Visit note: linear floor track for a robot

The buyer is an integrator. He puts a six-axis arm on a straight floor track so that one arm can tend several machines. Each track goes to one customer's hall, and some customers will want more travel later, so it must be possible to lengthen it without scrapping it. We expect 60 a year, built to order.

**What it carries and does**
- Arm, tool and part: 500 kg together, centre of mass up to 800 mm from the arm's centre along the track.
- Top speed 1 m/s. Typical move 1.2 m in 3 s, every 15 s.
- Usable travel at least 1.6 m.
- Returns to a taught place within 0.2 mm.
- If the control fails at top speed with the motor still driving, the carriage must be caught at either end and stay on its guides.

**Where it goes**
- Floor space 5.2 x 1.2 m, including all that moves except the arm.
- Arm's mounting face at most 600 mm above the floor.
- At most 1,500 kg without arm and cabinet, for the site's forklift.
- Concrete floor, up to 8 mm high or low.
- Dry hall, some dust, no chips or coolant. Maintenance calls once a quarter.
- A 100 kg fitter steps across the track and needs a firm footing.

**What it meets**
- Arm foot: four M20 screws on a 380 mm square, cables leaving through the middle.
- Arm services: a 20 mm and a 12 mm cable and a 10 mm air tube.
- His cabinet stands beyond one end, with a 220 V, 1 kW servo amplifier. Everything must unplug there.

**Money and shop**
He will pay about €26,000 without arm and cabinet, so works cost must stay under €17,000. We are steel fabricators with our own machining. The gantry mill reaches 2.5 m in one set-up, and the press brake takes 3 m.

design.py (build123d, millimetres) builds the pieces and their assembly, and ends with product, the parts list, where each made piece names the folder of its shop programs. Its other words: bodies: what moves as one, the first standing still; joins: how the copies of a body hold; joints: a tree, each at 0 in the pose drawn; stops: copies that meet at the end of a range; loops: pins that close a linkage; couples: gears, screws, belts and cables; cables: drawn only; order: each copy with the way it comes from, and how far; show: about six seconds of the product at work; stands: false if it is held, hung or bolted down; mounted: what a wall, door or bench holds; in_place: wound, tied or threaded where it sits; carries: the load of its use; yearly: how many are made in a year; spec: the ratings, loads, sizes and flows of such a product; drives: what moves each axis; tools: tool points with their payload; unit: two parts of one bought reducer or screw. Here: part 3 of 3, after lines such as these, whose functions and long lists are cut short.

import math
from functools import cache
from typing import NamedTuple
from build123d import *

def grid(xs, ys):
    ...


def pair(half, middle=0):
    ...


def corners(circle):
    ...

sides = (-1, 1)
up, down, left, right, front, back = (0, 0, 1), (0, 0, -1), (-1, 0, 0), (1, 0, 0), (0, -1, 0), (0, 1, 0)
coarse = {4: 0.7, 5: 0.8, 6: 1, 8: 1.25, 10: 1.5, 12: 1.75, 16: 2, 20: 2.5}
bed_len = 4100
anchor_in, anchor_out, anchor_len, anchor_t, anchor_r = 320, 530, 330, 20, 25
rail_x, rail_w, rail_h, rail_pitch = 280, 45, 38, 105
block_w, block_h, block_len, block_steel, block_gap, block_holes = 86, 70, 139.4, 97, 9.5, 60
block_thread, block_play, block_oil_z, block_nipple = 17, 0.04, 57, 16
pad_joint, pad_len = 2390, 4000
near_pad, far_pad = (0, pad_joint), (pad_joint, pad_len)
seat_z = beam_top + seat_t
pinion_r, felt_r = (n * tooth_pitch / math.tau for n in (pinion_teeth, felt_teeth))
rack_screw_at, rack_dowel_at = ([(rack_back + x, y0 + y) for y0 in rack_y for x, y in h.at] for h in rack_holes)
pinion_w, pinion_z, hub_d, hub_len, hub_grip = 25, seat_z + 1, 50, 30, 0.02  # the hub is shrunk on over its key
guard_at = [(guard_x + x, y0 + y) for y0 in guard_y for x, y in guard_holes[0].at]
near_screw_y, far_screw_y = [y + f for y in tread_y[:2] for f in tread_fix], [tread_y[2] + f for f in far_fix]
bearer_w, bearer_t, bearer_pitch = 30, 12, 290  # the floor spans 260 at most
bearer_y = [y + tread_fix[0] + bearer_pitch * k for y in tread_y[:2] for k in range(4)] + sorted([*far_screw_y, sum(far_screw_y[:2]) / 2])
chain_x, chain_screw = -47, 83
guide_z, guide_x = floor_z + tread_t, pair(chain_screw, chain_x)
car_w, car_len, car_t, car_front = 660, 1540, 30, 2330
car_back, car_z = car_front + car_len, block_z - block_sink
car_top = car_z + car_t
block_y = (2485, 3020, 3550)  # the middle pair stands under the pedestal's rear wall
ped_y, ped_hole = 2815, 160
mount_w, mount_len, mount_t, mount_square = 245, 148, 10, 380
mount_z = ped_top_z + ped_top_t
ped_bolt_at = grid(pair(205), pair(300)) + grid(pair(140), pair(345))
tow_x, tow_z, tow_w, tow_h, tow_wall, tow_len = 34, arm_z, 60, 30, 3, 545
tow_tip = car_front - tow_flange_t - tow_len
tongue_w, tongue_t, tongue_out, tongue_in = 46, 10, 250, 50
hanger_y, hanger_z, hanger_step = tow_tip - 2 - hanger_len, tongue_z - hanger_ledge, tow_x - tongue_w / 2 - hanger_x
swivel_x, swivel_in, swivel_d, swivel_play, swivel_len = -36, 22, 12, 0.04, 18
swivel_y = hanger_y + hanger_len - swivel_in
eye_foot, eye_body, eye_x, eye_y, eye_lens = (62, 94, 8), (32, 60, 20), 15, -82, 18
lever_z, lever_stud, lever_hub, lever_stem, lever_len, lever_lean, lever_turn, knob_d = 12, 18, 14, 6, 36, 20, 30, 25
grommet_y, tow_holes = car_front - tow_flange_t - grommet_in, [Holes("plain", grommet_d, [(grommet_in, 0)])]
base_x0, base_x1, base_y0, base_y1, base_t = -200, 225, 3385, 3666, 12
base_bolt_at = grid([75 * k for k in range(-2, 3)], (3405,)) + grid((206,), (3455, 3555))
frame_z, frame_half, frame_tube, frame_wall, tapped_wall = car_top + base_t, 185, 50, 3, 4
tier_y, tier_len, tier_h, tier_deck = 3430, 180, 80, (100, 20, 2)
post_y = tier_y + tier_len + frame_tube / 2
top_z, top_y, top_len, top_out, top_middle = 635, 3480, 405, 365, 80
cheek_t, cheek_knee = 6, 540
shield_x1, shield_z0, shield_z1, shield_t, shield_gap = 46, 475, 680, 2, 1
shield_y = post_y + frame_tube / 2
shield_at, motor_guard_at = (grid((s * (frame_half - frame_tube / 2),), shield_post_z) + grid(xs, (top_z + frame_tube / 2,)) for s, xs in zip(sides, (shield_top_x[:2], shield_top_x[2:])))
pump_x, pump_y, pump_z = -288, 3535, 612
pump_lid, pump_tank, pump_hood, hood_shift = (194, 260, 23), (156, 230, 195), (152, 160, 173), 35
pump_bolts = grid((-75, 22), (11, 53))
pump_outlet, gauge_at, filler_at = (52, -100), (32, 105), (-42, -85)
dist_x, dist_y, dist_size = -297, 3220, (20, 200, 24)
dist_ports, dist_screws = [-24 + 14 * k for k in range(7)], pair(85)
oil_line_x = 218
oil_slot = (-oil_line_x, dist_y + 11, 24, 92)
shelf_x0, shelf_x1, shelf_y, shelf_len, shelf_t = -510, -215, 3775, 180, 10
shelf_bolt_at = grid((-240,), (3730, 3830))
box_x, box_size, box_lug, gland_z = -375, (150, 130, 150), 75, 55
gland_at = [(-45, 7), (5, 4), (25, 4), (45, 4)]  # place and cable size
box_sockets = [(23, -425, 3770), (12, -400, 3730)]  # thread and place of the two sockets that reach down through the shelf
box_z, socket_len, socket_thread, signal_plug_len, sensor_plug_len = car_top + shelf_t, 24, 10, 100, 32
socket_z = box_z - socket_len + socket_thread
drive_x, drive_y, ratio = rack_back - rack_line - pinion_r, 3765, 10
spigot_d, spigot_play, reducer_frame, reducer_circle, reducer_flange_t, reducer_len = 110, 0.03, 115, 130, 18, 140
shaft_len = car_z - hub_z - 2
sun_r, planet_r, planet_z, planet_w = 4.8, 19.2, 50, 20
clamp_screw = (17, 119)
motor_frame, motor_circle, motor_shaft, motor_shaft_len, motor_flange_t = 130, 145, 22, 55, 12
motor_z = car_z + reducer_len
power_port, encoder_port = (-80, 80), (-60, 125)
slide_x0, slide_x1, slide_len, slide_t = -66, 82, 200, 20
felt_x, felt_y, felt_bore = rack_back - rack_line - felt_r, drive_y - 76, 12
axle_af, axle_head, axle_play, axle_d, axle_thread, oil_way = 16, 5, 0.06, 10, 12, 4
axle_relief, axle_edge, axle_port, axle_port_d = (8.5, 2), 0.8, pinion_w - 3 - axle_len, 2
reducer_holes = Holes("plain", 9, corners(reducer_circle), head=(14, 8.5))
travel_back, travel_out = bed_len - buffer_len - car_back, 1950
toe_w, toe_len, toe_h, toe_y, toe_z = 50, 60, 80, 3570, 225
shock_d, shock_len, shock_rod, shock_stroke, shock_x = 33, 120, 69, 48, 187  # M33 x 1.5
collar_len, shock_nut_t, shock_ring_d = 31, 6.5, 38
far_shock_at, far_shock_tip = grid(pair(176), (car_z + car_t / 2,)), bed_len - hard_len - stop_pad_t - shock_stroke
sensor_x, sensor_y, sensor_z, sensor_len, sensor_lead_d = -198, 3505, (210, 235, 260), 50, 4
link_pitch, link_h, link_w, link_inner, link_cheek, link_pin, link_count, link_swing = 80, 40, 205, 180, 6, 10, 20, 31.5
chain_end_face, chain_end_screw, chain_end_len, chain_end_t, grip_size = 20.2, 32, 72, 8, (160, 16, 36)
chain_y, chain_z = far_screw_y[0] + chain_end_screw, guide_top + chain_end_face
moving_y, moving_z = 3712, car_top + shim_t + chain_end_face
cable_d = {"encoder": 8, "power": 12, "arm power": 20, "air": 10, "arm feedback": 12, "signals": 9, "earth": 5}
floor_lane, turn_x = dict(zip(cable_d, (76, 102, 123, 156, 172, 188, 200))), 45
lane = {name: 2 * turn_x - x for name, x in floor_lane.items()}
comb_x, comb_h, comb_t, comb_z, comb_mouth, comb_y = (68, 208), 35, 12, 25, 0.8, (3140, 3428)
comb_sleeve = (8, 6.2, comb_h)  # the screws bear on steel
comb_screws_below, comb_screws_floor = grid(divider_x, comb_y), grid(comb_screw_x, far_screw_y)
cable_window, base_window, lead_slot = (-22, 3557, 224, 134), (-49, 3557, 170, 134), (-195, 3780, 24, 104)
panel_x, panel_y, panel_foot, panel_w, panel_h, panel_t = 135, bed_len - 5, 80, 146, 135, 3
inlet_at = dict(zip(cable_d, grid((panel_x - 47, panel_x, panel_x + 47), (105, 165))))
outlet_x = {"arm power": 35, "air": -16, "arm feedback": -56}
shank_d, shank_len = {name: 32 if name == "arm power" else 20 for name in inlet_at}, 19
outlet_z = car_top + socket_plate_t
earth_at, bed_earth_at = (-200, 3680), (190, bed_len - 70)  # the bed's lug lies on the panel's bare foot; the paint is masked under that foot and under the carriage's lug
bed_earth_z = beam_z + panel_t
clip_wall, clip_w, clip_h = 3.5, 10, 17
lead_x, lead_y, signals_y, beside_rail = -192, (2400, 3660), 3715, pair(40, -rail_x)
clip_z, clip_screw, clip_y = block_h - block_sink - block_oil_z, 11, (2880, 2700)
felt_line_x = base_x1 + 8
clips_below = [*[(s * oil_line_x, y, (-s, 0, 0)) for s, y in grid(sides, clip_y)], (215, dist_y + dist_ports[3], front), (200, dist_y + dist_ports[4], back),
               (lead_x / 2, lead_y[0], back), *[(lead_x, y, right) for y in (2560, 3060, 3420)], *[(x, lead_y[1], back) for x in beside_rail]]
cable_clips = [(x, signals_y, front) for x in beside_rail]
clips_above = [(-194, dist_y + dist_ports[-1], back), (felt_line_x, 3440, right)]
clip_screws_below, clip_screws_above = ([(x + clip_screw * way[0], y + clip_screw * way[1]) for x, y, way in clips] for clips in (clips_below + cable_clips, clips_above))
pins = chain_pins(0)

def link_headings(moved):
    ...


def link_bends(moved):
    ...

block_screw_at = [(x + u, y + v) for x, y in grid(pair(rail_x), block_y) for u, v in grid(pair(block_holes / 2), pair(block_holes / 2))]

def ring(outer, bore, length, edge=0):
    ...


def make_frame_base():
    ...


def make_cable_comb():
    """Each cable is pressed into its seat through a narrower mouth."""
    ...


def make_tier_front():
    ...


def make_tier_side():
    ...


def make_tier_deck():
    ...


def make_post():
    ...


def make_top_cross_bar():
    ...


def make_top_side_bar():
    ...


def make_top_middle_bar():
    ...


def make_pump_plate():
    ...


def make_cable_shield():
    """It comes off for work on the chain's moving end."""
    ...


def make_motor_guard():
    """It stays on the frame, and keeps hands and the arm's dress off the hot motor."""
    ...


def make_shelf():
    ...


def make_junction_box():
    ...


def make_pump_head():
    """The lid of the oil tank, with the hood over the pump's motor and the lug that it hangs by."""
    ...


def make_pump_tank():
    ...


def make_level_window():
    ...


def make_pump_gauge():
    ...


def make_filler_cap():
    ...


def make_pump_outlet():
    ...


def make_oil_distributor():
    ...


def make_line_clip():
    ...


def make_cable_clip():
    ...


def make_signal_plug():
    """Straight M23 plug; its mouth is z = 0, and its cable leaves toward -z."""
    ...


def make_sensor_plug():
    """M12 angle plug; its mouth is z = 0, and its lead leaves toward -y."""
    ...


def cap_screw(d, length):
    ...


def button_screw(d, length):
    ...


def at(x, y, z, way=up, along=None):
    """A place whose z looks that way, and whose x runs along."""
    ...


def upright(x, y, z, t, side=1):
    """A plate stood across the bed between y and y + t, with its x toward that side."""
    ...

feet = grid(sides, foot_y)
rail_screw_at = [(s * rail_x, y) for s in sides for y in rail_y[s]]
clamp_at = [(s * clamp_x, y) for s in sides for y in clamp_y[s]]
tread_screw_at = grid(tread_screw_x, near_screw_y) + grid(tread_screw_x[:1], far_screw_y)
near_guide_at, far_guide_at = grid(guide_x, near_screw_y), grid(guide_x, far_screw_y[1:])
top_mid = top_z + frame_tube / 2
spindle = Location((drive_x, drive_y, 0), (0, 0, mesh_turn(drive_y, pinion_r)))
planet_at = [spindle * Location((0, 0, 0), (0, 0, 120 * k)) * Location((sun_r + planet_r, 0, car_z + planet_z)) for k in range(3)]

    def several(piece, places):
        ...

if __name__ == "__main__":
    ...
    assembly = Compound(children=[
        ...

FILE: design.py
        at(base_x0, base_y0, car_top) * make_frame_base(),  # Frame base-1
        *several(cap_screw(10, 30), [at(x, y, frame_z) for x, y in base_bolt_at]),  # Frame screw
        at(frame_tube / 2 - frame_half, tier_y + frame_tube / 2, frame_z + tier_h / 2) * make_tier_front(),  # Tier front-1
        *several(make_tier_side(), [at(s * (frame_half - frame_tube / 2), tier_y + frame_tube / 2, frame_z + tier_h / 2, (0, 0, s), back) for s in sides]),  # Tier side
        at(frame_tube - frame_half, tier_y + tier_len - tier_deck[0] / 2, frame_z + tier_h - tier_deck[1] / 2) * make_tier_deck(),  # Tier deck-1
        *several(make_post(), [at(x, post_y, frame_z, left, up) for x in pair(frame_half - frame_tube / 2)]),  # Post
        *several(make_top_cross_bar(), [at(-frame_half, top_y + frame_tube / 2, top_mid), at(-frame_half, top_y + top_len - frame_tube / 2, top_mid, down)]),  # Top cross bar
        at(top_out - frame_tube / 2, top_y + frame_tube / 2, top_mid, up, back) * make_top_side_bar(),  # Top side bar-1
        at(-frame_half, shield_y - top_middle / 2, top_mid) * make_top_middle_bar(),  # Top middle bar-1
        at(-frame_half - cheek_t, tier_y, frame_z, right) * make_pump_plate(),  # Pump plate-1
        upright(-frame_half, shield_y, shield_z0, shield_t) * make_cable_shield(),  # Cable shield-1
        upright(shield_x1 + shield_gap, shield_y, shield_z0, shield_t) * make_motor_guard(),  # Motor guard-1
        *several(button_screw(4, 6), [at(x, shield_y + shield_t, z, back) for x, z in shield_at + motor_guard_at]),  # Shield screw
        at(pump_x, pump_y, pump_z) * make_pump_head(),  # Pump head-1
        at(pump_x, pump_y, pump_z) * make_pump_tank(),  # Pump tank-1
        at(pump_x - 8, pump_y - pump_tank[1] / 2, pump_z - 110) * make_level_window(),  # Level window-1
        at(pump_x + gauge_at[0], pump_y + hood_shift - pump_hood[1] / 2, pump_z + gauge_at[1], front) * make_pump_gauge(),  # Pump gauge-1
        at(pump_x + filler_at[0], pump_y + filler_at[1], pump_z + pump_lid[2]) * make_filler_cap(),  # Filler cap-1
        at(pump_x + pump_outlet[0], pump_y + pump_outlet[1], pump_z + pump_lid[2]) * make_pump_outlet(),  # Pump outlet-1
        *several(cap_screw(8, 16), [at(-frame_half, pump_y + y, pump_z + z, right) for y, z in pump_bolts]),  # Pump screw
        at(dist_x, dist_y, car_top) * make_oil_distributor(),  # Oil distributor-1
        *several(cap_screw(6, 35), [at(dist_x, dist_y + y, car_top + dist_size[2]) for y in dist_screws]),  # Distributor screw
        *several(make_line_clip(), [*[at(x, y, car_z, down, way) for x, y, way in clips_below], *[at(x, y, car_top, up, way) for x, y, way in clips_above]]),  # Line clip
        *several(make_cable_clip(), [at(x, y, car_z, down, way) for x, y, way in cable_clips]),  # Cable clip
        *several(cap_screw(5, 25), [*[at(*p, car_z - clip_h, down) for p in clip_screws_below], *[at(*p, car_top + clip_h) for p in clip_screws_above]]),  # Clip screw
        *several(make_cable_comb(), [*[at(2 * turn_x, y + comb_t / 2, car_z, front, left) for y in comb_y], *[at(0, y + comb_t / 2, guide_z, front) for y in far_screw_y]]),  # Cable comb
        *several(ring(*comb_sleeve), [*[at(*p, car_z, down) for p in comb_screws_below], *[at(*p, guide_z) for p in comb_screws_floor]]),  # Comb sleeve
        *several(cap_screw(6, 50), [*[at(*p, car_z - comb_h, down) for p in comb_screws_below], *[at(*p, guide_z + comb_h) for p in comb_screws_floor]]),  # Comb screw
        at(shelf_x0, shelf_y, car_top) * make_shelf(),  # Shelf-1
        *several(cap_screw(10, 30), [at(x, y, box_z) for x, y in shelf_bolt_at]),  # Shelf screw
        at(box_x, shelf_y, box_z) * make_junction_box(),  # Junction box-1
        *several(cap_screw(5, 12), [at(box_x, y, box_z + 3) for y in pair(box_lug, shelf_y)]),  # Box screw
        at(*box_sockets[0][1:], socket_z) * make_signal_plug(),  # Signal plug-1
        at(*box_sockets[1][1:], socket_z) * make_sensor_plug(),  # Sensor plug-1
    ])


# The product

def copies(name, count, first=1):
    return [f"{name}-{k}" for k in range(first, first + count)]


def one_each(*names):
    return [f"{name}-1" for name in names]


def made(finish, *names, material="mild steel S235"):
    return {n: {"folder": n.lower().replace(" ", "_"), "material": material, "finish": finish} for n in names}


def unit(name, material, finish, grams, threads=()):
    return {"bought": name, "material": material, "finish": finish, "grams": grams, **({"threads": list(threads)} if threads else {})}


def thread(d, start, end, male=False, pitch=None):
    return {"male": male, "d": d, "pitch": pitch or coarse[d], "from": list(start), "to": list(end)}


def put(what, way=up, travel=80):
    return {"put": [what] if isinstance(what, str) else what, "from": list(way), "travel": travel}


def lead(what, *moves):
    return {"put": [what] if isinstance(what, str) else what, "path": [list(move) for move in moves]}


def group(name, first, *steps):
    return {"group": name, "steps": [{"put": [first] if isinstance(first, str) else first}, *steps]}


def joined(how, these, those):
    """Each of these to its share of those."""
    return [[copy, those[k * len(those) // len(these)], how] for k, copy in enumerate(these)]


grey, oiled, green, dark, black = "#b9b8ba paint", "#d9d3a2 paint", "#43503e paint", "#5a5552 paint", "blackened steel"
reducer = "planetary reducer, frame 115, 10:1, 5 arcmin"
motor = "AC servo motor 220 V 1 kW, 4.8 Nm, 130 flange, with 24 V brake and absolute encoder"
pump = "electric oil pump 24 V 30 W with 4 l tank"
lever = "clamping lever M6 x 18 with ball knob DIN 319, 25"
chain = "energy chain 28 x 180, R150, with dividers and end brackets"

fasteners = {
    "Levelling screw": "ISO4017 M20x110", "Levelling nut": "ISO4032 M20", "Hold down washer": "ISO7089 M16", "Hold down stud": "ROD M16x90",
    "Hold down nut": "ISO4032 M16", "Counter nut": "ISO4035 M16", "Front bar screw": "ISO4762 M10x45", "Wedge screw": "ISO4762 M6x35", "Cover screw": "ISO4762 M6x12",
    "Clip screw": "ISO4762 M5x25", "Comb screw": "ISO4762 M6x50", "Panel screw": "ISO4762 M6x25", "Socket plate screw": "ISO4762 M6x25", "Stop pad screw": "ISO4762 M6x55",
    "Rail screw": "ISO4762 M12x35", "Rail clamp screw": "ISO10642 M6x20", "Rack screw": "ISO4762 M6x35", "Guard screw": "ISO4762 M6x12",
    "Flag screw": "ISO4762 M5x12", "Stop bolt": "ISO4017 M20x70", "Stop nut": "ISO4032 M20", "Inner pedestal screw": "ISO4762 M10x30",
    "Fixed end screw": "ISO4762 M6x25", "Moving end screw": "ISO4762 M6x50", "Block screw": "ISO4762 M10x30", "Pedestal screw": "ISO4762 M16x40",
    "Arm screw": "ISO4762 M12x35", "Tow screw": "ISO4762 M12x35", "Bracket screw": "ISO4762 M8x25", "Dog screw": "ISO4762 M12x35",
    "Holder screw": "ISO4762 M6x25", "Slide washer": "ISO7089 M12", "Slide screw": "ISO4762 M12x50", "Jack block screw": "ISO4762 M8x30",
    "Pull screw": "ISO4762 M8x50", "Push screw": "ISO4026 M8x50", "Push nut": "ISO4032 M8", "Hub screw": "ISO4762 M6x25",
    "Reducer screw": "ISO4762 M8x25", "Pinion screw": "ISO4762 M12x30", "Motor screw": "ISO4762 M8x25", "Frame screw": "ISO4762 M10x30",
    "Pump screw": "ISO4762 M8x16", "Distributor screw": "ISO4762 M6x35", "Shelf screw": "ISO4762 M10x30", "Box screw": "ISO4762 M5x12"}
bright_fasteners = {
    "Tread screw": "ISO7380 M6x12", "Guide screw": "ISO7380 M6x16", "Shield screw": "ISO7380 M4x6", "Bed earth screw": "ISO7380 M5x16",
    "Carriage earth screw": "ISO7380 M5x10", "Rack dowel": "ISO2338 6x35", "Socket nut": "ISO4035 M20x1.5",
    "Sensor nut": "ISO4035 M12x1"}
# Connectors: the cable that each takes, its name and its mass
connectors = {
    "Panel socket": ("power", "keyed M23 panel connector, 6 pins, 630 V 28 A", 50),
    "Encoder socket": ("encoder", "keyed M17 panel connector, 12 pins, 60 V 3 A", 45),
    "Signal socket": ("signals", "keyed M23 panel connector, 12 pins, key at 80 degrees, 160 V 7 A", 55),
    "Arm feedback inlet": ("arm feedback", "keyed M23 panel connector, 17 pins, key at 120 degrees, 125 V 7 A", 50),
    "Arm feedback outlet": ("arm feedback", "keyed M23 panel connector, 17 sockets, key at 120 degrees, 125 V 7 A", 50),
    "Arm power inlet": ("arm power", "keyed M40 panel connector, 24 pins, 630 V 20 A", 170),
    "Arm power outlet": ("arm power", "keyed M40 panel connector, 24 sockets, 630 V 20 A", 165),
    "Air union": ("air", "push-in bulkhead union for 10 mm tube", 60)}

reducer_fixed = one_each("Reducer housing", "Ring gear", "Motor adapter", "Shaft seal", "Input bearing") + copies("Output bearing", 2)
motor_fixed = one_each("Motor case", "Motor stator", "Motor front bearing", "Motor rear bearing", "Motor brake", "Encoder")
pump_parts = one_each("Pump head", "Pump tank", "Level window", "Pump gauge", "Filler cap", "Pump outlet")
robot_pads = copies("Left robot pad", 2) + copies("Right robot pad", 2)
pedestal_walls = copies("Pedestal cross wall", 2) + copies("Pedestal side wall", 2)
beams = one_each("Left beam", "Right beam")
rail_pads = one_each("Left near pad", "Left far pad", "Right near pad", "Right far pad")
rails = one_each("Left rail", "Right rail")
links = [f"link {k + 1}" for k in range(link_count)]
parked = link_bends(0)
lying_links = link_headings(0).count(0)
on_carriage = {
    "Guide block": 6, "Carriage plate": 1, "Block screw": len(block_screw_at), "Front bar": 1, "Wedge": 2, "Pedestal base": 1, "Pedestal top": 1, "Pedestal screw": len(ped_bolt_at),
    "Inner pedestal screw": 4, "Pedestal dowel": 1, "Relieved pin": 1, "Arm flange": 2, "Arm tube": 2, "Arm rib": 4, "Arm end plate": 2, "Arm screw": 8,
    "Tow flange": 1, "Tow tube": 1, "Tow rib": 1, "Tow tongue": 1, "Tow screw": 2, "Hanging bracket": 1, "Bracket screw": 2, "Ball knob": 1,
    "Stop dog": 1, "Dog toe": 1, "Dog screw": 4, "Sensor holder": 1, "Holder screw": 2, "Sensor": 3, "Sensor nut": 6,
    "Socket plate": 1, "Socket plate screw": 4, "Arm power outlet": 1, "Arm feedback outlet": 1, "Air union": 1, "Socket nut": 2, "Arm power nut": 1,
    "Chain moving end": 1, "Chain shim": 1, "Moving end screw": 2, "Carriage earth screw": 1, "Reducer plate": 1, "Slide washer": 4, "Slide screw": 4,
    "Jack block": 1, "Jack block screw": 2, "Pull screw": 1, "Push screw": 1, "Push nut": 1, "Reducer screw": 4, "Motor screw": 4, "Power plug": 1,
    "Encoder plug": 1, "Felt axle": 1, "Felt sleeve": 1, "Oil fitting": 1, "Frame base": 1, "Frame screw": len(base_bolt_at), "Tier front": 1, "Tier side": 2,
    "Tier deck": 1, "Post": 2, "Top cross bar": 2, "Top side bar": 1, "Top middle bar": 1, "Pump plate": 1, "Cable shield": 1, "Shield screw": 7, "Pump screw": 4,
    "Oil distributor": 1, "Distributor screw": 2, "Shelf": 1, "Shelf screw": 2, "Junction box": 1, "Box screw": 2, "Front bar screw": 4, "Wedge screw": 4,
    "Bed end sensor": 1, "Clamp lever": 1, "Grommet": 1, "Signal plug": 1, "Sensor plug": 1, "Motor guard": 1, "Pinion cover": 1, "Cover screw": 3,
    "Line clip": len(clips_below + clips_above), "Cable clip": len(cable_clips), "Clip screw": len(clip_screws_below + clip_screws_above), "Cable comb": 2, "Comb sleeve": 4, "Comb screw": 4}

turn_y, grip_y = chain_y - chain_end_len - 8, moving_y - chain_end_len - 10
floor_cable_z, under_z, earth_z = guide_z + comb_z, car_z - comb_z, car_top + 4
terminal_x, gland_x, terminal_z = box_x + 20, box_x + box_size[0] / 2 + 25, box_z + gland_z
oil_z, port_z, port_x = seat_z + block_oil_z, car_top + dist_size[2] / 2, dist_x + dist_size[0] / 2 + 12


def fixed(*points):
    return [["bed", [x, y, z], list(way)] for x, y, z, way in points]


def carried(*points):
    return [["carriage", [x, y, z], list(way)] for x, y, z, way in points]


def through_chain(name, *beyond):
    """From the bed's far end through the combs on the floor, round into the chain, and out of its moving end."""
    x, side = lane[name], floor_lane[name]
    x0, y0, z0 = (bed_earth_at[0], bed_earth_at[1] - 14, bed_earth_z + 4) if name == "earth" else (inlet_at[name][0], panel_y - 6, inlet_at[name][1])
    return [*fixed((x0, y0, z0, front), (x0, y0 - 20, z0, front), (side, far_screw_y[-1] + 20, floor_cable_z, front), (side, turn_y, floor_cable_z, front),
                   (turn_x, turn_y - (side - turn_x), chain_z, left), (x, turn_y, chain_z, back), (x, chain_y - 30, chain_z, back)),
            *[[link, [x, (a[0] + b[0]) / 2, (a[1] + b[1]) / 2], [0, (b[0] - a[0]) / link_pitch, (b[1] - a[1]) / link_pitch]] for link, a, b in zip(links, pins, pins[1:])],
            *carried((x, moving_y - 30, moving_z, front), (x, grip_y, moving_z, front), *beyond)]


def to_arm(name):
    """Down through the carriage, forward through the combs under it, and up into the pedestal."""
    x, end, bend = lane[name], outlet_x[name], 75
    return through_chain(name, (x, grip_y - bend, (moving_z + under_z) / 2, (0, -0.35, -0.95)), (x, grip_y - 2 * bend, under_z, front), (x, comb_y[0] - 20, under_z, front),
                         (end, ped_y + bend, car_z + 10 - bend, front), (end, ped_y, car_z + 10, up), (end, ped_y, outlet_z - 6, up))


def to_motor(name, x, *beyond):
    """Round to the right under the frame's deck, and back past the chain's end at x."""
    return through_chain(name, ((lane[name] + x) / 2, grip_y - (x - lane[name]) / 2, moving_z, right), (x, grip_y, moving_z, back), *beyond)


def under_carriage(name, z, *beyond):
    """Down through the carriage, and back under it at z."""
    return through_chain(name, (lane[name], grip_y - (moving_z - z) / 2, (moving_z + z) / 2, down), (lane[name], grip_y, z, back), *beyond)


def signal_cable():
    """Out over the left rail, and through a drip loop up into its plug under the junction box."""
    x, z, bend, (_, x1, y1), end = lane["signals"], car_z - clip_z, 38, box_sockets[0], socket_z - signal_plug_len
    x0, low = -car_w / 2 - bend, end - 35
    half = math.hypot(x1 - x0, y1 - signals_y) / 2
    return under_carriage("signals", z, (x, signals_y - bend, z, back), (x - bend, signals_y, z, left), (x0 + bend, signals_y, z, left), (x0, signals_y, z - bend, down),
                          (x0, signals_y, low, down), ((x0 + x1) / 2, (signals_y + y1) / 2, low - half, Vector(x1 - x0, y1 - signals_y).normalized()), (x1, y1, low, up), (x1, y1, end + 20, up))


def bed_end_lead():
    """Through the tube of the third arm, back under the carriage and below its oil lines, and out over the left rail to the junction box."""
    x0, y0, z0 = swivel_x + eye_x + eye_body[0] / 2, swivel_y + eye_y + eye_body[1] / 2, hanger_z - eye_foot[2] - eye_body[2] / 2
    mouth, z, bend, (_, x1, y1) = tow_x + 16, car_z - clip_z, 20, box_sockets[1]
    return carried((x0 + 4, y0, z0, right), (mouth - bend, y0, z0, right), (mouth, y0 + bend, z0, back), (mouth, tow_tip, tow_z - 5, back),
                   (mouth, tow_tip + tongue_in, tow_z - 5, back), (tow_x, grommet_y - 16, tow_z + 6, back), (tow_x, grommet_y, tow_z - 10, down), (tow_x, grommet_y, z + bend, down),
                   (tow_x, grommet_y + bend, z, back), (tow_x, lead_y[0] - bend, z, back), (tow_x - bend, lead_y[0], z, left), (lead_x + bend, lead_y[0], z, left),
                   (lead_x, lead_y[0] + bend, z, back), (lead_x, oil_slot[1] - 120, z, back), (lead_x, oil_slot[1], z - 10, back), (lead_x, oil_slot[1] + 120, z, back),
                   (lead_x, lead_y[1] - bend, z, back), (lead_x - bend, lead_y[1], z, left), (x1 + bend, lead_y[1], z, left), (x1, lead_y[1] + bend, z, back),
                   (x1, y1 - sensor_plug_len + 10, z, back))


def into_box(k):
    return (gland_x, shelf_y + gland_at[k][0], terminal_z, left), (terminal_x, shelf_y + gland_at[k][0], terminal_z, left)


def up_to_box(x, k):
    y = shelf_y + gland_at[k][0]
    return (x, y, car_z + 10, up), (x, y, terminal_z - 45, up), (x - 45, y, terminal_z, left), *into_box(k)


def sensor_lead(k):
    tail, x, z, gland = sensor_x + sensor_len, -112 - 8 * k, 300 + 10 * k, 3 - k
    return carried((tail, sensor_y, sensor_z[k], right), (x, sensor_y, sensor_z[k] + x - tail, up), (x, sensor_y + 20, z, back), (x, sensor_y + 60, z, back),
                   (lead_slot[0], earth_at[1], z, back), (lead_slot[0], shelf_y + gland_at[gland][0] - 30, z, back), (lead_slot[0], shelf_y + gland_at[gland][0], z + 30, up),
                   *up_to_box(lead_slot[0], gland))


def block_line(port, side, row):
    """From the distributor down through the carriage to a guide block; the lines to the front blocks pass inside the middle ones."""
    y, x, way = dist_y + dist_ports[port], oil_slot[0], back if row == 2 else front
    run_x, nipple = side * (rail_x if row else oil_line_x), block_y[row] - way[1] * (block_len / 2 + 6)
    across = [(x + side * 20, y, oil_z, (side, 0, 0)), (run_x - side * 30, y, oil_z, (side, 0, 0))] if run_x != x else []
    along = [(run_x, y + way[1] * 30, oil_z, way)] + [(run_x, clip_y[1] - 10, oil_z, way)] * (row == 0)
    return carried((port_x, y, port_z, right), (x - 16, y, port_z, right), (x, y, port_z - 16, down), (x, y, oil_z + 20, down), *across, *along,
                   (side * rail_x, nipple - way[1] * 30, oil_z, way), (side * rail_x, nipple, oil_z, way))


def chain_hinge(k):
    """Each link hangs on the next one toward the carriage, and the pin of the fixed end closes the chain."""
    return {"name": f"chain {k}", "type": "hinge", "on": [*links, "carriage"][k], "moves": links[k - 1], "at": [chain_x, *pins[k]], "axis": list(left),
            "range": [-parked[k], link_swing - parked[k]], "limp": True}


def run(start, end, seconds):
    """The carriage speeds up and slows down from start to end, and the chain rolls with it."""
    count = round(abs(end - start) / 10)
    clock = [seconds * math.acos(1 - 2 * k / count) / math.pi for k in range(count + 1)]
    places = [start + (end - start) * k / count for k in range(1, count + 1)]
    return [{"move": {"track": y, **{f"chain {k}": bend - parked[k] for k, bend in enumerate(link_bends(y)) if k}}, "seconds": t1 - t0, "steady": True}
            for y, t0, t1 in zip(places, clock, clock[1:])]


plug_x, plug_z, encoder_z = drive_x + power_port[0] - 28, motor_z + power_port[1], motor_z + encoder_port[1]
spout_x, spout_y, spout_z = pump_x + pump_outlet[0], pump_y + pump_outlet[1], pump_z + pump_lid[2] + 17
felt_line_y = dist_y + dist_ports[-1]
hood_back = pump_y + hood_shift + pump_hood[1] / 2

product = {
    "name": "Seventh-axis linear track for an industrial robot",
    "yearly": 60,
    "pieces": {
        **made(grey, "Left beam", "Right beam", "Cross member", "Bearer", "End tie", "Corner block", "Corner cap", "Foot plate", "Gusset", "Stop lug",
               "Pedestal base", "Pedestal cross wall", "Pedestal side wall", "Pedestal top", "Arm flange", "Arm tube", "Arm rib", "Arm end plate",
               "Tow flange", "Tow tube", "Tow rib", "Tow tongue", "Frame base", "Tier front", "Tier side", "Tier deck", "Post", "Top cross bar", "Top side bar",
               "Top middle bar", "Pump plate"),
        **made(oiled, "Left near pad", "Left far pad", "Right near pad", "Right far pad", "Joint pad", "Carriage plate", "Left robot pad", "Right robot pad"),
        **made("#e2e0d8 paint", "Stop rib", "Hard stop", "Wedge"),
        **made(green, "End plate"),
        **made("#75704f paint", "Stop plate", "Front bar"),
        **made(dark, "Anchor plate", "Shelf"),
        **made(black, "Stop dog", "Dog toe", "Reducer plate", "Jack block"),
        **made("zinc steel", "Flag", "Chain shim", "Socket plate"),
        **made("#c6c2c3 paint", "Tread plate", "Far tread plate", "Left chain guide", "Right chain guide", "Far chain guide", "Rack guard", material="steel DC01"),
        **made("zinc steel", "Connector panel", material="steel DC01"),
        **made("black paint", "Pinion cover", material="steel DC01"),
        **made("black paint", "Sensor holder"),
        **made("black plastic", "Cable comb", material="acetal (POM)"),
        **made("#eedfc6 paint", "Hanging bracket", material="aluminium 6061-T6"),
        **made(oiled, "Cable shield", material="steel DC01"),
        **made(grey, "Motor guard", material="steel DC01"),
        **made(black, "Rail clamp", "Pinion spacer", "End washer", "Stop pad", material="steel C45"),
        **made("brass", "Felt sleeve", material="brass C360"),
        "Felt axle": {**made(black, "Felt axle", material="free-cutting steel 11SMnPb30")["Felt axle"], "threads": [thread(axle_d, (0, 0, axle_thread), (0, 0, axle_relief[1]), True, 1)]},
        **{name: {"bought": size, "finish": black} for name, size in fasteners.items()},
        **{name: {"bought": size} for name, size in bright_fasteners.items()},
        "Left rail": unit("linear guide rail, size 45 x 3780", "bearing steel 100Cr6", "#dcdcdf steel", 39300),
        "Right rail": unit("linear guide rail, size 45 x 3570", "bearing steel 100Cr6", "#dcdcdf steel", 37100),
        "Rail cap": unit("rail hole cap C12", "acetal (POM)", "#666c68 plastic", 1),
        "Guide block": unit("linear guide block, size 45, square, preloaded, with wipers", "bearing steel 100Cr6", black, 2730,
                            [thread(10, (x, y, block_h), (x, y, block_h - block_thread)) for x, y in grid(pair(block_holes / 2), pair(block_holes / 2))]),
        "Rack": unit("helical rack, module 2, 24 x 24 x 1000, teeth induction hardened to 55 HRC and ground, quality 6", "steel C45", "steel", 4050),
        "Pinion": unit("helical pinion, module 2, 30 teeth, left hand, bore 32, case hardened to 60 HRC and ground, quality 6", "case-hardening steel 16MnCr5", "steel", 720),
        "Reducer housing": unit(reducer, "steel C45", "steel", 2200, [thread(8, (x, y, 0), (x, y, reducer_flange_t)) for x, y in reducer_holes.at]),
        "Ring gear": unit(reducer, "alloy steel 42CrMo4", black, 830),
        "Motor adapter": unit(reducer, "aluminium 6061-T6", "aluminium", 1700, [thread(8, (x, y, 0), (x, y, -18)) for x, y in corners(motor_circle)]),
        "Output shaft": unit(reducer, "alloy steel 42CrMo4", "steel", 1420, [thread(12, (0, 0, -shaft_len), (0, 0, 28 - shaft_len))]),
        "Planet": unit(reducer, "case-hardening steel 16MnCr5", "steel", 155),
        "Sun shaft": unit(reducer, "case-hardening steel 16MnCr5", "steel", 480, [thread(6, (clamp_screw[0], -1, clamp_screw[1]), (clamp_screw[0], -18, clamp_screw[1]))]),
        "Output bearing": unit(reducer, "bearing steel 100Cr6", "steel", 370),
        "Input bearing": unit(reducer, "bearing steel 100Cr6", "steel", 155),
        "Shaft seal": unit(reducer, "rubber NBR", "black rubber", 20),
        "Key": unit("parallel key DIN 6885 AB 10 x 8 x 50", "steel C45", "steel", 30),
        "Motor case": unit(motor, "aluminium A380", "#8c8d90 paint", 2300),
        "Motor stator": unit(motor, "electrical steel M400-50A", "copper", 2400),
        "Motor rotor": unit(motor, "steel C45", "steel", 1700),
        "Motor front bearing": unit(motor, "bearing steel 100Cr6", "steel", 130),
        "Motor rear bearing": unit(motor, "bearing steel 100Cr6", "steel", 65),
        "Motor brake": unit(motor, "mild steel S235", black, 1000),
        "Encoder": unit(motor, "PBT-GF30", "black plastic", 70),
        "Power plug": unit("keyed M23 angle plug, 6 poles, 630 V 28 A", "zinc", "steel", 130),
        "Encoder plug": unit("keyed M17 signal plug, 12 poles", "zinc", "steel", 50),
        **{piece: unit(name, "zinc", "steel", grams, [thread(shank_d[cable], (0, 0, 0), (0, 0, -shank_len), True, 1.5)]) for piece, (cable, name, grams) in connectors.items()},
        "Arm power nut": unit("connector lock nut M32 x 1.5", "brass C360", "steel", 30, [thread(32, (0, 0, 0), (0, 0, 7), pitch=1.5)]),
        "Pedestal dowel": unit("stepped locating pin, shank 12 m6 x 18, round head 10 g6 x 12, hardened", "tool steel O1", "steel", 23),
        "Relieved pin": unit("stepped locating pin, shank 12 m6 x 18, relieved head 10 g6 x 12, hardened", "tool steel O1", "steel", 22),
        "Comb sleeve": unit("spacer sleeve 8 x 6.2 x 35", "mild steel S235", "zinc steel", 5.5),
        "Earth lug": unit("earth ring terminal M5, 6 mm2", "copper", "steel", 4),
        "Toothed lock washer": unit("toothed lock washer DIN 6798 A 5.3", "spring steel", "zinc steel", 0.24),
        "Wedge lock washer": unit("wedge lock washer pair DIN 25201 M12", "spring steel", "zinc steel", 2.5),
        "Line clip": unit("screw-on clip for 4 mm tube", "PA6", "black plastic", 3),
        "Sensor": unit("inductive proximity sensor M12 x 1, 24 V, 4 mm range", "brass C360", "steel", 30, [thread(12, (0, 0, 0), (0, 0, sensor_len - 6), True, 1)]),
        "Junction box": unit("junction box IP65 with terminal strip, cable glands and two sockets", "PC V0", "#a5a6a6 plastic", 750,
                             [thread(d, (x - box_x, y - shelf_y, -shelf_t), (x - box_x, y - shelf_y, -socket_len), True, 1) for d, x, y in box_sockets]),
        "Chain link": unit(chain, "PA6-GF30", "black plastic", 105),
        "Chain fixed end": unit(chain, "PA6-GF30", "black plastic", 190),
        "Chain moving end": unit(chain, "PA6-GF30", "black plastic", 190),
        "End buffer": unit("cellular polyurethane buffer 45 x 80, M10 stud, 200 J", "TPU", "#d08a78 plastic", 95, [thread(10, (0, 0, 0), (0, 0, -18), True)]),
        "Shock absorber": unit("safety shock absorber M33 x 1.5, 50 stroke, 620 J", "steel C45", black, 620, [thread(shock_d, (0, 0, -shock_rod), (0, 0, -shock_rod - shock_len), True, 1.5)]),
        "Stop collar": unit("stop collar M33 x 1.5 for a shock absorber", "steel C45", black, 68, [thread(shock_d, (0, 0, 0), (0, 0, collar_len), pitch=1.5)]),
        "Absorber nut": unit("locking ring M33 x 1.5 for a shock absorber", "steel C45", black, 14, [thread(shock_d, (0, 0, 0), (0, 0, shock_nut_t), pitch=1.5)]),
        "Felt pinion": unit("felt lubricating pinion, module 2, 18 teeth, left hand", "felt", "#d8d0b8 plastic", 12),
        "Oil fitting": unit("push-in fitting M10 x 1 for 4 mm tube, with sealing coat", "brass C360", "brass", 16, [thread(axle_d, (0, 0, 0), (0, 0, -6), True, 1)]),
        "Oil distributor": unit("seven-way metering oil distributor", "brass C360", "#6b5a2a paint", 800),
        "Pump head": unit(pump, "aluminium A380", "#e09c2c paint", 3200, [thread(8, (pump_lid[0] / 2, y, z), (pump_lid[0] / 2 - 13, y, z)) for y, z in pump_bolts]),
        "Pump tank": unit(pump, "PA6", "#17130f plastic", 620),
        "Level window": unit(pump, "PA6", "#9a9c9a plastic", 35),
        "Pump gauge": unit(pump, "stainless steel 304", "#efe6d4 paint", 70),
        "Filler cap": unit(pump, "PA6", "#f58a3c plastic", 30),
        "Pump outlet": unit(pump, "brass C360", "brass", 40),
        "Clamp lever": unit(lever, "steel C45", "zinc steel", 26, [thread(6, (0, 0, 0), (0, 0, -lever_stud), True)]),
        "Ball knob": unit(lever, "PA6", "white plastic", 9),
        "Bed end sensor": unit("photoelectric sensor 24 V with background suppression, 300 mm range, on a swivel foot", "PBT-GF30", "#2e2c22 plastic", 120),
        "Grommet": unit("grommet for a 10 mm hole and a 4 mm lead", "rubber NBR", "black rubber", 0.7),
        "Cable clip": unit("screw-on clip for 9 mm cable", "PA6", "black plastic", 3),
        "Signal plug": unit("keyed M23 signal plug, 12 poles, 160 V 7 A", "PA6-GF30", "black plastic", 60, [thread(box_sockets[0][0], (0, 0, 0), (0, 0, -socket_thread), pitch=1)]),
        "Sensor plug": unit("keyed M12 angle plug, 4 poles, with screw terminals", "PA6-GF30", "black plastic", 20, [thread(box_sockets[1][0], (0, 0, 0), (0, 0, -socket_thread), pitch=1)]),
    },
    "bodies": {
        "bed": beams,
        "carriage": [c for name, count in on_carriage.items() for c in copies(name, count)] + pedestal_walls + robot_pads + reducer_fixed + motor_fixed + pump_parts + ["Earth lug-2", "Toothed lock washer-2"],
        "pinion shaft": one_each("Output shaft", "Pinion spacer", "Key", "Pinion", "End washer", "Wedge lock washer", "Pinion screw"),
        "motor shaft": one_each("Motor rotor", "Sun shaft", "Hub screw"),
        **{f"planet {k}": [f"Planet-{k}"] for k in (1, 2, 3)},
        "felt pinion": ["Felt pinion-1"],
        **{link: [copy] for link, copy in zip(links, copies("Chain link", link_count))},
    },
    "joins": [
        # MAG fillet welds
        *[[beam, copy, "weld"] for copy in copies("Cross member", 4) + copies("Bearer", len(bearer_y)) + copies("End tie", 2) for beam in beams],
        *joined("weld", copies("End plate", 4), beams),
        *joined("weld", rail_pads, beams),
        *joined("weld", copies("Foot plate", 8), beams),
        *joined("weld", copies("Gusset", 16), beams),
        *joined("weld", copies("Gusset", 16), copies("Foot plate", 8)),
        *joined("weld", ["Joint pad-1", *copies("Corner block", 2)], ["End tie-1"]),
        *joined("weld", copies("Corner block", 2), beams),
        *joined("weld", copies("Corner cap", 2), copies("Corner block", 2)),
        *joined("weld", one_each("Right beam", "Right near pad"), ["Stop lug-1"]),
        ["Dog toe-1", "Stop dog-1", "weld"],
        *joined("weld", copies("Stop rib", 2) + copies("Hard stop", 2), ["Stop plate-1"]),
        *joined("weld", pedestal_walls, ["Pedestal base-1"]),
        *joined("weld", pedestal_walls + robot_pads, ["Pedestal top-1"]),
        *joined("weld", copies("Arm flange", 2), copies("Arm tube", 2)),
        *joined("weld", copies("Arm end plate", 2), copies("Arm tube", 2)),
        *joined("weld", copies("Arm rib", 4), copies("Arm tube", 2)),
        *joined("weld", one_each("Tow flange", "Tow rib", "Tow tongue"), ["Tow tube-1"]),
        *joined("weld", ["Tier front-1", "Pump plate-1", *copies("Tier side", 2), *copies("Post", 2)], ["Frame base-1"]),
        *joined("weld", copies("Tier side", 2), ["Tier front-1"]),
        *joined("weld", copies("Tier side", 2), ["Tier deck-1"]),
        *joined("weld", copies("Tier side", 2), copies("Post", 2)),
        *joined("weld", copies("Post", 2), ["Top middle bar-1"]),
        *[[bar, other, "weld"] for bar in ["Top middle bar-1", *copies("Top cross bar", 2)] for other in one_each("Top side bar", "Pump plate")],
        # Butt welds, ground flush with the seats; their bevels are left out
        *joined("weld", rail_pads[::2], rail_pads[1::2]),
        # The caps are sold 0.15 over their holes; the dowels are m6 in H7 and stand in blind holes. Both are drawn at size
        *[[cap, rails[x > 0], "press"] for cap, (x, y) in zip(copies("Rail cap", len(rail_screw_at)), rail_screw_at)],
        *[[pin, rail_pads[2 + (y > far_pad[0])], "press"] for pin, (x, y) in zip(copies("Rack dowel", 8), rack_dowel_at)],
        *joined("press", one_each("Pedestal dowel", "Relieved pin"), ["Carriage plate-1"]),
        ["Pinion-1", "Output shaft-1", "press"],
        *joined("press", one_each("Power plug", "Encoder plug"), ["Motor case-1"]),  # pushed on and held by their coupling nuts
        ["Sun shaft-1", "Motor rotor-1", "clamp"],
    ],
    "joints": [
        {"name": "track", "type": "slide", "on": "bed", "moves": "carriage", "at": [rail_x, block_y[0], seat_z + rail_h], "axis": [0, 1, 0], "range": [-travel_out, travel_back]},
        {"name": "pinion", "type": "hinge", "on": "carriage", "moves": "pinion shaft", "at": [drive_x, drive_y, car_z + 5], "axis": [0, 0, 1]},
        {"name": "rotor", "type": "hinge", "on": "carriage", "moves": "motor shaft", "at": [drive_x, drive_y, motor_z + 7], "axis": [0, 0, 1]},
        *[{"name": f"planet {k + 1}", "type": "hinge", "on": "pinion shaft", "moves": f"planet {k + 1}", "at": list(place.position + (0, 0, planet_w / 2)), "axis": [0, 0, 1]}
          for k, place in enumerate(planet_at)],
        {"name": "oiler", "type": "hinge", "on": "carriage", "moves": "felt pinion", "at": [felt_x, felt_y, pinion_z + pinion_w / 2], "axis": [0, 0, 1]},
        *[chain_hinge(k + 1) for k in range(link_count)],
    ],
    "loops": [{"between": ["bed", links[0]], "at": [chain_x, *pins[0]], "axis": [1, 0, 0]}],
    "stops": [{"joint": "track", "at": travel_back, "between": ["Carriage plate-1", "End buffer-1"]},
              {"joint": "track", "at": -travel_out, "between": ["Dog toe-1", "Shock absorber-1"]}],
    # The motor turns the pinion, which moves the carriage; both wheels also roll on racks 3 and 2
    "couples": [
        {"follows": "pinion", "drive": "track", "ratio": -math.degrees(1 / pinion_r), "between": ["Pinion-1", "Rack-4"]},
        {"follows": "oiler", "drive": "track", "ratio": -math.degrees(1 / felt_r), "between": ["Felt pinion-1", "Rack-4"]},
        {"follows": "rotor", "drive": "pinion", "ratio": ratio, "between": ["Sun shaft-1", "Output shaft-1"], "unit": True},
        *[{"follows": f"planet {k}", "drive": "pinion", "ratio": -(sun_r + 2 * planet_r) / planet_r, "between": [f"Planet-{k}", "Output shaft-1"], "unit": True} for k in (1, 2, 3)],
    ],
    # 4.8 Nm rated and 14.3 Nm peak, times 10, at 94 %, on a pitch radius of 31.83; 20 mm a motor turn: rated force up to 667 mm/s, top speed at 3000 rpm
    "drives": [{"joint": "track", "by": ["Motor stator-1", "Motor rotor-1"], "rated": 1400, "peak": 4200, "speed": 1000, "brake": True}],
    "tools": [{"on": "Pedestal top-1", "at": [0, ped_y, mount_z + mount_t], "payload_kg": 500}],
    "carries": [{"on": robot_pads, "newtons": 4900}],
    # The anchor plates are bolted to the floor on site, through their two open holes
    "stands": False, "mounted": copies("Anchor plate", len(feet)),
    # Supply rails, all from the separate cabinets, which plug into the connector panel; no plug fits another's socket:
    #   220 V three-phase from the servo amplifier, 6 A rated, 18 A peak: motor, by the power cable (4 x 1.5 mm2, with its earth), 6-pin M23
    #   24 V 0.9 A from the safety relay's brake output: holding brake, by a screened pair (2 x 1 mm2) in the same cable
    #   5 V 0.2 A from the amplifier's feedback input: absolute encoder, by the encoder cable, 12-pin M17
    #   24 V 2 A from the PLC's supply, by the signal cable (12 x 0.5 mm2) and a 12-pin M23 to the junction box: oil pump (relay output, 1.3 A),
    #   two normally closed limit sensors (the amplifier's overtravel inputs), the home sensor and the bed end sensor (PLC inputs), each by its own lead
    #   400 V three-phase, 12 A an axis, and 24 V for the brakes, from the arm's controller: the arm's six motors, by the arm power cable (24 x 1.5 mm2), M40
    #   24 V 1 A and data from the arm's controller: the arm's encoders and tool, by the arm feedback cable (17 x 0.34 mm2), 17-pin M23
    #   air at 6 bar for the arm's tool, by the 10 mm tube
    #   protective earth, 6 mm2, from the screw that holds the panel to the bed's far end tie, to the carriage's screw
    # In the cabinet a 16 A breaker and the amplifier's overload trip guard the motor, and a 4 A fuse the 24 V rail.
    # The cell's stop buttons open the safety relay: the amplifier stops the motor, its torque is cut and the brake closes.
    "cables": [
        {"d": cable_d["power"], "finish": "grey rubber", "through": to_motor(
            "power", 92, (92, grip_y + 42, moving_z + 42, up), (plug_x + 28, grip_y + 43, plug_z - 40, (-0.6, 0.05, 0.8)), (plug_x, drive_y - 48, plug_z, back), (plug_x, drive_y - 30, plug_z, back))},
        {"d": cable_d["encoder"], "finish": "grey rubber", "through": to_motor(
            "encoder", 72, (60, grip_y + 55, moving_z + 45, (-0.5, 0.4, 0.75)), (-12, drive_y - 35, encoder_z - 45, (0, 0.4, 0.9)), (25, drive_y, encoder_z, right),
            (drive_x + encoder_port[0] - 22, drive_y, encoder_z, right))},
        {"d": cable_d["signals"], "finish": "black rubber", "through": signal_cable()},
        {"d": cable_d["earth"], "finish": "#9bb52c rubber", "through": under_carriage(
            "earth", earth_z - 64, (earth_at[0], earth_at[1] + 45, earth_z - 64, back), (earth_at[0], earth_at[1] + 77, earth_z - 32, up),
            (earth_at[0], earth_at[1] + 45, earth_z, front), (earth_at[0], earth_at[1] + 14, earth_z, front))},
        *[{"d": cable_d[name], "finish": "black plastic" if name == "air" else "black rubber", "through": to_arm(name)} for name in outlet_x],
        *[{"d": sensor_lead_d, "finish": "black rubber", "through": sensor_lead(k)} for k in range(3)],
        {"d": sensor_lead_d, "finish": "black rubber", "through": bed_end_lead()},
        {"d": 7, "finish": "black rubber", "through": carried(
            (pump_x + 40, hood_back, pump_z + 70, back), (pump_x + 40, hood_back + 40, pump_z + 70, back), (gland_x + 35, shelf_y + gland_at[0][0], pump_z + 15, down),
            (gland_x + 35, shelf_y + gland_at[0][0], terminal_z + 35, down), *into_box(0))},
        # Oil lines: pump to distributor, distributor to the six blocks and to the felt pinion
        {"d": 6, "finish": "#8a7a6a plastic", "through": carried(
            (spout_x, spout_y - 10, spout_z, front), (spout_x, spout_y - 26, spout_z, front), (spout_x, spout_y - 50, spout_z - 24, down), (spout_x, spout_y - 50, port_z + 28, down),
            (spout_x - 28, spout_y - 50, port_z, left), (dist_x, spout_y - 82, port_z, front), (dist_x, dist_y + dist_size[1] / 2 + 8, port_z, front))},
        *[{"d": 4, "finish": "black plastic", "through": block_line(port, side, row)} for port, (side, row) in enumerate(((-1, 0), (-1, 1), (1, 0), (1, 1), (1, 2), (-1, 2)))],
        {"d": 4, "finish": "black plastic", "through": carried(
            (port_x, felt_line_y, port_z, right), (oil_slot[0], felt_line_y, car_top + clip_z, right),
            (felt_line_x - 40, felt_line_y, car_top + clip_z, right), (felt_line_x, felt_line_y + 40, car_top + clip_z, back),
            (felt_line_x, felt_y - 40, car_top + clip_z, back), (base_x1 - 20, felt_y, car_top + 24, left), (felt_x + 20, felt_y, car_top + 24, left), (felt_x, felt_y, car_top + 4, down),
            (felt_x, felt_y, car_z + 8, down))},
    ],
    # Screws without a lock nut or lock washer, the hold-down studs and the felt axle get thread-locking compound, which is not listed
    "order": [
        group("bed weldment", "Left beam-1",
              put(copies("Cross member", 4) + copies("Bearer", len(bearer_y)), right), put("Right beam-1", right), put("Stop lug-1", left),
              put(["End plate-1", "End plate-3"], front), put(["End plate-2", "End plate-4"], back), put(copies("End tie", 2) + copies("Foot plate", 8), down),
              put(["Joint pad-1", *copies("Gusset", 16)], up, 250), put(copies("Corner block", 2), up, 250),
              put(copies("Corner cap", 2), front), put(rail_pads[::2]), put(rail_pads[1::2])),
        {"put": copies("Anchor plate", 8)}, put(copies("Hold down stud", 16)), put(copies("Counter nut", 16)),
        put("@bed weldment"),
        # The bed is levelled on its screws; then the counter nuts are run up under the feet, and the hold-down nuts are tightened against them
        put(copies("Levelling nut", 16) + copies("Hold down washer", 16), up, 250), put(copies("Levelling screw", 16), up, 300), put(copies("Hold down nut", 16), up, 250),
        put(copies("Flag", 3), right), put(copies("Flag screw", 6), right),
        *[lead(plate, (0, 0, 25), (0, -bed_len, 0)) for plate in ("Far tread plate-1", "Tread plate-2", "Tread plate-1")],
        put(copies("Tread screw", len(tread_screw_at)), up, 220),
        lead(copies("Cable comb", 3, 3), (0, 0, 5), (-60, 0, 0), (0, 0, 220)), put(copies("Comb sleeve", 6, 5), up, 220), put(copies("Comb screw", 6, 5), up, 220),
        put(one_each("Left chain guide", "Right chain guide") + copies("Far chain guide", 2), up, 200),
        put(copies("Guide screw", len(near_guide_at + far_guide_at)), up, 200),
        *[lead(copies(name, 2), (0, y, 0), (-60, 0, 0), (0, 0, 200)) for name, y in (("Shock absorber", 130), ("Stop collar", 90), ("Absorber nut", -50))],
        put(rails), put(copies("Rail clamp", len(clamp_at))), put(copies("Rail clamp screw", len(clamp_at))),
        put(copies("Rail screw", len(rail_screw_at))), put(copies("Rail cap", len(rail_screw_at))),
        *[put(rack) for rack in copies("Rack", 4)], put(copies("Rack screw", len(rack_screw_at))), put(copies("Rack dowel", 8)),
        put(copies("Rack guard", 2)), put(copies("Guard screw", len(guard_at))),
        put("Chain fixed end-1", up, 220), put(copies("Fixed end screw", 2), up, 240),
        # The links come snapped together, and the chain is laid in as one
        *[{"put": [link], "in_place": "opened"} for link in copies("Chain link", lying_links)],
        *[put([f"Guide block-{row + 1}", f"Guide block-{row + 4}"], back, bed_len - y) for row, y in enumerate(block_y)],
        group("drive", reducer_fixed + ["Output shaft-1", "Sun shaft-1", *copies("Planet", 3)],
              put("Hub screw-1", back),  # comes loose in its hub, and is tightened through the key hole once the motor is on
              put("Reducer plate-1", down, 120), put(copies("Reducer screw", 4), down, 120), put("Pinion spacer-1", down, 100),
              put("Key-1", tuple(spindle.x_axis.direction)), put("Pinion-1", down), put("End washer-1", down), put("Wedge lock washer-1", down), put("Pinion screw-1", down),
              group("oiler", "Felt axle-1", put("Felt pinion-1"), put("Felt sleeve-1")), put("@oiler", down), lead("Oil fitting-1", (0, 0, 10), (0, -60, 0)),
              put("Pinion cover-1", down, 130), put(copies("Cover screw", 2), back), put("Cover screw-3", front)),
        group("dog", "Stop dog-1", put("Dog toe-1", right)),
        group("sensors", "Sensor holder-1", put(copies("Sensor", 3), right), put(copies("Sensor nut", 3), left), put(copies("Sensor nut", 3, 4), right)),

        group("carriage", "Carriage plate-1",
              put(["Front bar-1", *copies("Wedge", 2)]), put(copies("Front bar screw", 4) + copies("Wedge screw", 4) + copies("Cable comb", 2), down),
              put(copies("Line clip", len(clips_below)) + copies("Cable clip", len(cable_clips)), down),
              put(copies("Comb sleeve", 4), down), put(copies("Clip screw", len(clip_screws_below)) + copies("Comb screw", 4), down),
              put(copies("Line clip", 2, len(clips_below) + 1)), put(copies("Clip screw", 2, len(clip_screws_below) + 1)),
              put(one_each("Pedestal dowel", "Relieved pin")), put("@drive", down, 200), put(copies("Slide washer", 4)), put(copies("Slide screw", 4), up, 170),
              put("Jack block-1", down), put(copies("Jack block screw", 2), down), put(one_each("Pull screw", "Push screw"), right, 120), put("Push nut-1", right),
              put("@dog", down), put(copies("Dog screw", 4)), put("@sensors", down), put(copies("Holder screw", 2), down, 200)),
        # The carriage comes down behind the end of the rack ledge, runs forward over its blocks, and is pushed sideways against them and into mesh
        lead("@carriage", (-11, 0, 0), (0, 0, 14), (0, pad_len + 10 - toe_y, 0), (0, 0, 250)), put(copies("Block screw", len(block_screw_at))),
        group("panel", "Connector panel-1", put(one_each("Panel socket", "Encoder socket", "Signal socket", "Arm power inlet", "Arm feedback inlet") + ["Air union-2"], back),
              put(copies("Socket nut", 5, 3) + ["Arm power nut-2"], front)),
        put("@panel", up, 250), put(copies("Panel screw", 2), up, 250), put("Earth lug-1", up, 250), put("Toothed lock washer-1", up, 250), put("Bed earth screw-1", up, 250),
        group("arm sockets", "Socket plate-1", put(one_each("Arm power outlet", "Arm feedback outlet", "Air union")), put(copies("Socket nut", 2) + ["Arm power nut-1"], down)),
        put("@arm sockets"), put(copies("Socket plate screw", 4)),
        group("end stop", "Stop plate-1", put(copies("Stop rib", 2), front), put(copies("Hard stop", 2)), put(copies("Stop pad", 2)),
              put(copies("Stop pad screw", 4), back), put(copies("Shock absorber", 2, 3), back, 120),
              put(copies("Absorber nut", 2, 3), front, 100), put(copies("Absorber nut", 2, 5), back, 100), put(copies("End buffer", 2), front, 120)),
        put("@end stop", back, 120), put(copies("Stop bolt", 4), back), put(copies("Stop nut", 4), front, 40),
        put("Earth lug-2"), put("Toothed lock washer-2"), put("Carriage earth screw-1"),
        group("pedestal", "Pedestal base-1", put(pedestal_walls[:2]), put(pedestal_walls[2:]), put("Pedestal top-1"), put(robot_pads)),
        put("@pedestal", up, 120), put(copies("Pedestal screw", 8) + copies("Inner pedestal screw", 4), up, 150),
        *[step for k in (1, 2) for step in (group(f"arm {k}", f"Arm tube-{k}", put(copies("Arm rib", 2, 2 * k - 1)), put(f"Arm flange-{k}", back), put(f"Arm end plate-{k}", front)),
                                            put(f"@arm {k}", front))],
        lead(copies("Arm screw", 8)[::2], (0, -40, 0), (0, 0, -30), (0, -600, 0)), lead(copies("Arm screw", 8)[1::2], (0, -40, 0), (0, 0, 150)),
        group("tow arm", "Tow tube-1", put("Tow rib-1", left), put("Tow flange-1", back), put("Tow tongue-1", front), put("Hanging bracket-1", down), put(copies("Bracket screw", 2)),
              put("Bed end sensor-1", down), put(one_each("Clamp lever", "Ball knob"), back, 40), put("Grommet-1", down, 20)),
        put("@tow arm", up, 150), put(copies("Tow screw", 2), front, 40),
        group("frame", "Frame base-1",
              put(copies("Post", 2)), put(copies("Tier side", 2), front), put("Tier front-1", front), put("Tier deck-1"), put("Top middle bar-1"), put("Top side bar-1", right),
              put(copies("Top cross bar", 2)), put("Pump plate-1", left), lead(one_each("Cable shield", "Motor guard"), (0, 20, 0), (0, 0, 260)), put(copies("Shield screw", 7), back, 20)),
        put("@frame", up, 300), put(copies("Frame screw", len(base_bolt_at)), up, 300),
        put("Chain shim-1", up, 300), *[{"put": [link], "in_place": "opened"} for link in copies("Chain link", link_count)[lying_links:] + ["Chain moving end-1"]],
        put(copies("Moving end screw", 2), up, 300),
        put(motor_fixed + ["Motor rotor-1"], up, 250), put(copies("Motor screw", 4), up, 200), put(one_each("Power plug", "Encoder plug"), left),
        put(pump_parts, left, 200), put(copies("Pump screw", 4), right, 40), put("Oil distributor-1"), put(copies("Distributor screw", 2)),
        put("Shelf-1"), put(copies("Shelf screw", 2)), put("Junction box-1"), put(copies("Box screw", 2), up, 170), put(one_each("Signal plug", "Sensor plug"), down, 40),
    ],
    "show": [*run(0, -1800, 3), {"move": {"track": -1800}, "seconds": 0.3}, *run(-1800, 0, 3)],
    "spec": {"grams": 1250000, "size": [2 * anchor_out, far_shock_tip + shock_rod + shock_len, None], "volts": 220, "watts": 1000,
             "loads": [{"on": "Pedestal top-1", "newtons": 4900, "way": list(down), "at": [0, ped_y - 800, mount_z + mount_t]},  # the arm reaching along the track, 4 kNm
                       {"on": "Dog toe-1", "newtons": 18500, "way": list(back), "at": [shock_x, toe_y, toe_z]},  # an overrun at the open end
                       {"on": "Tread plate-1", "newtons": 1000, "way": list(down), "at": [0, bearer_y[1] + bearer_pitch / 2, guide_z]}],  # a fitter in the trough
             "flows": [{"of": "oil", "bar": 2, "in": [felt_x, felt_y, car_z + 4], "out": [felt_x + 4, felt_y, car_z - slide_t + axle_port], "bore": 1.5}]},
}
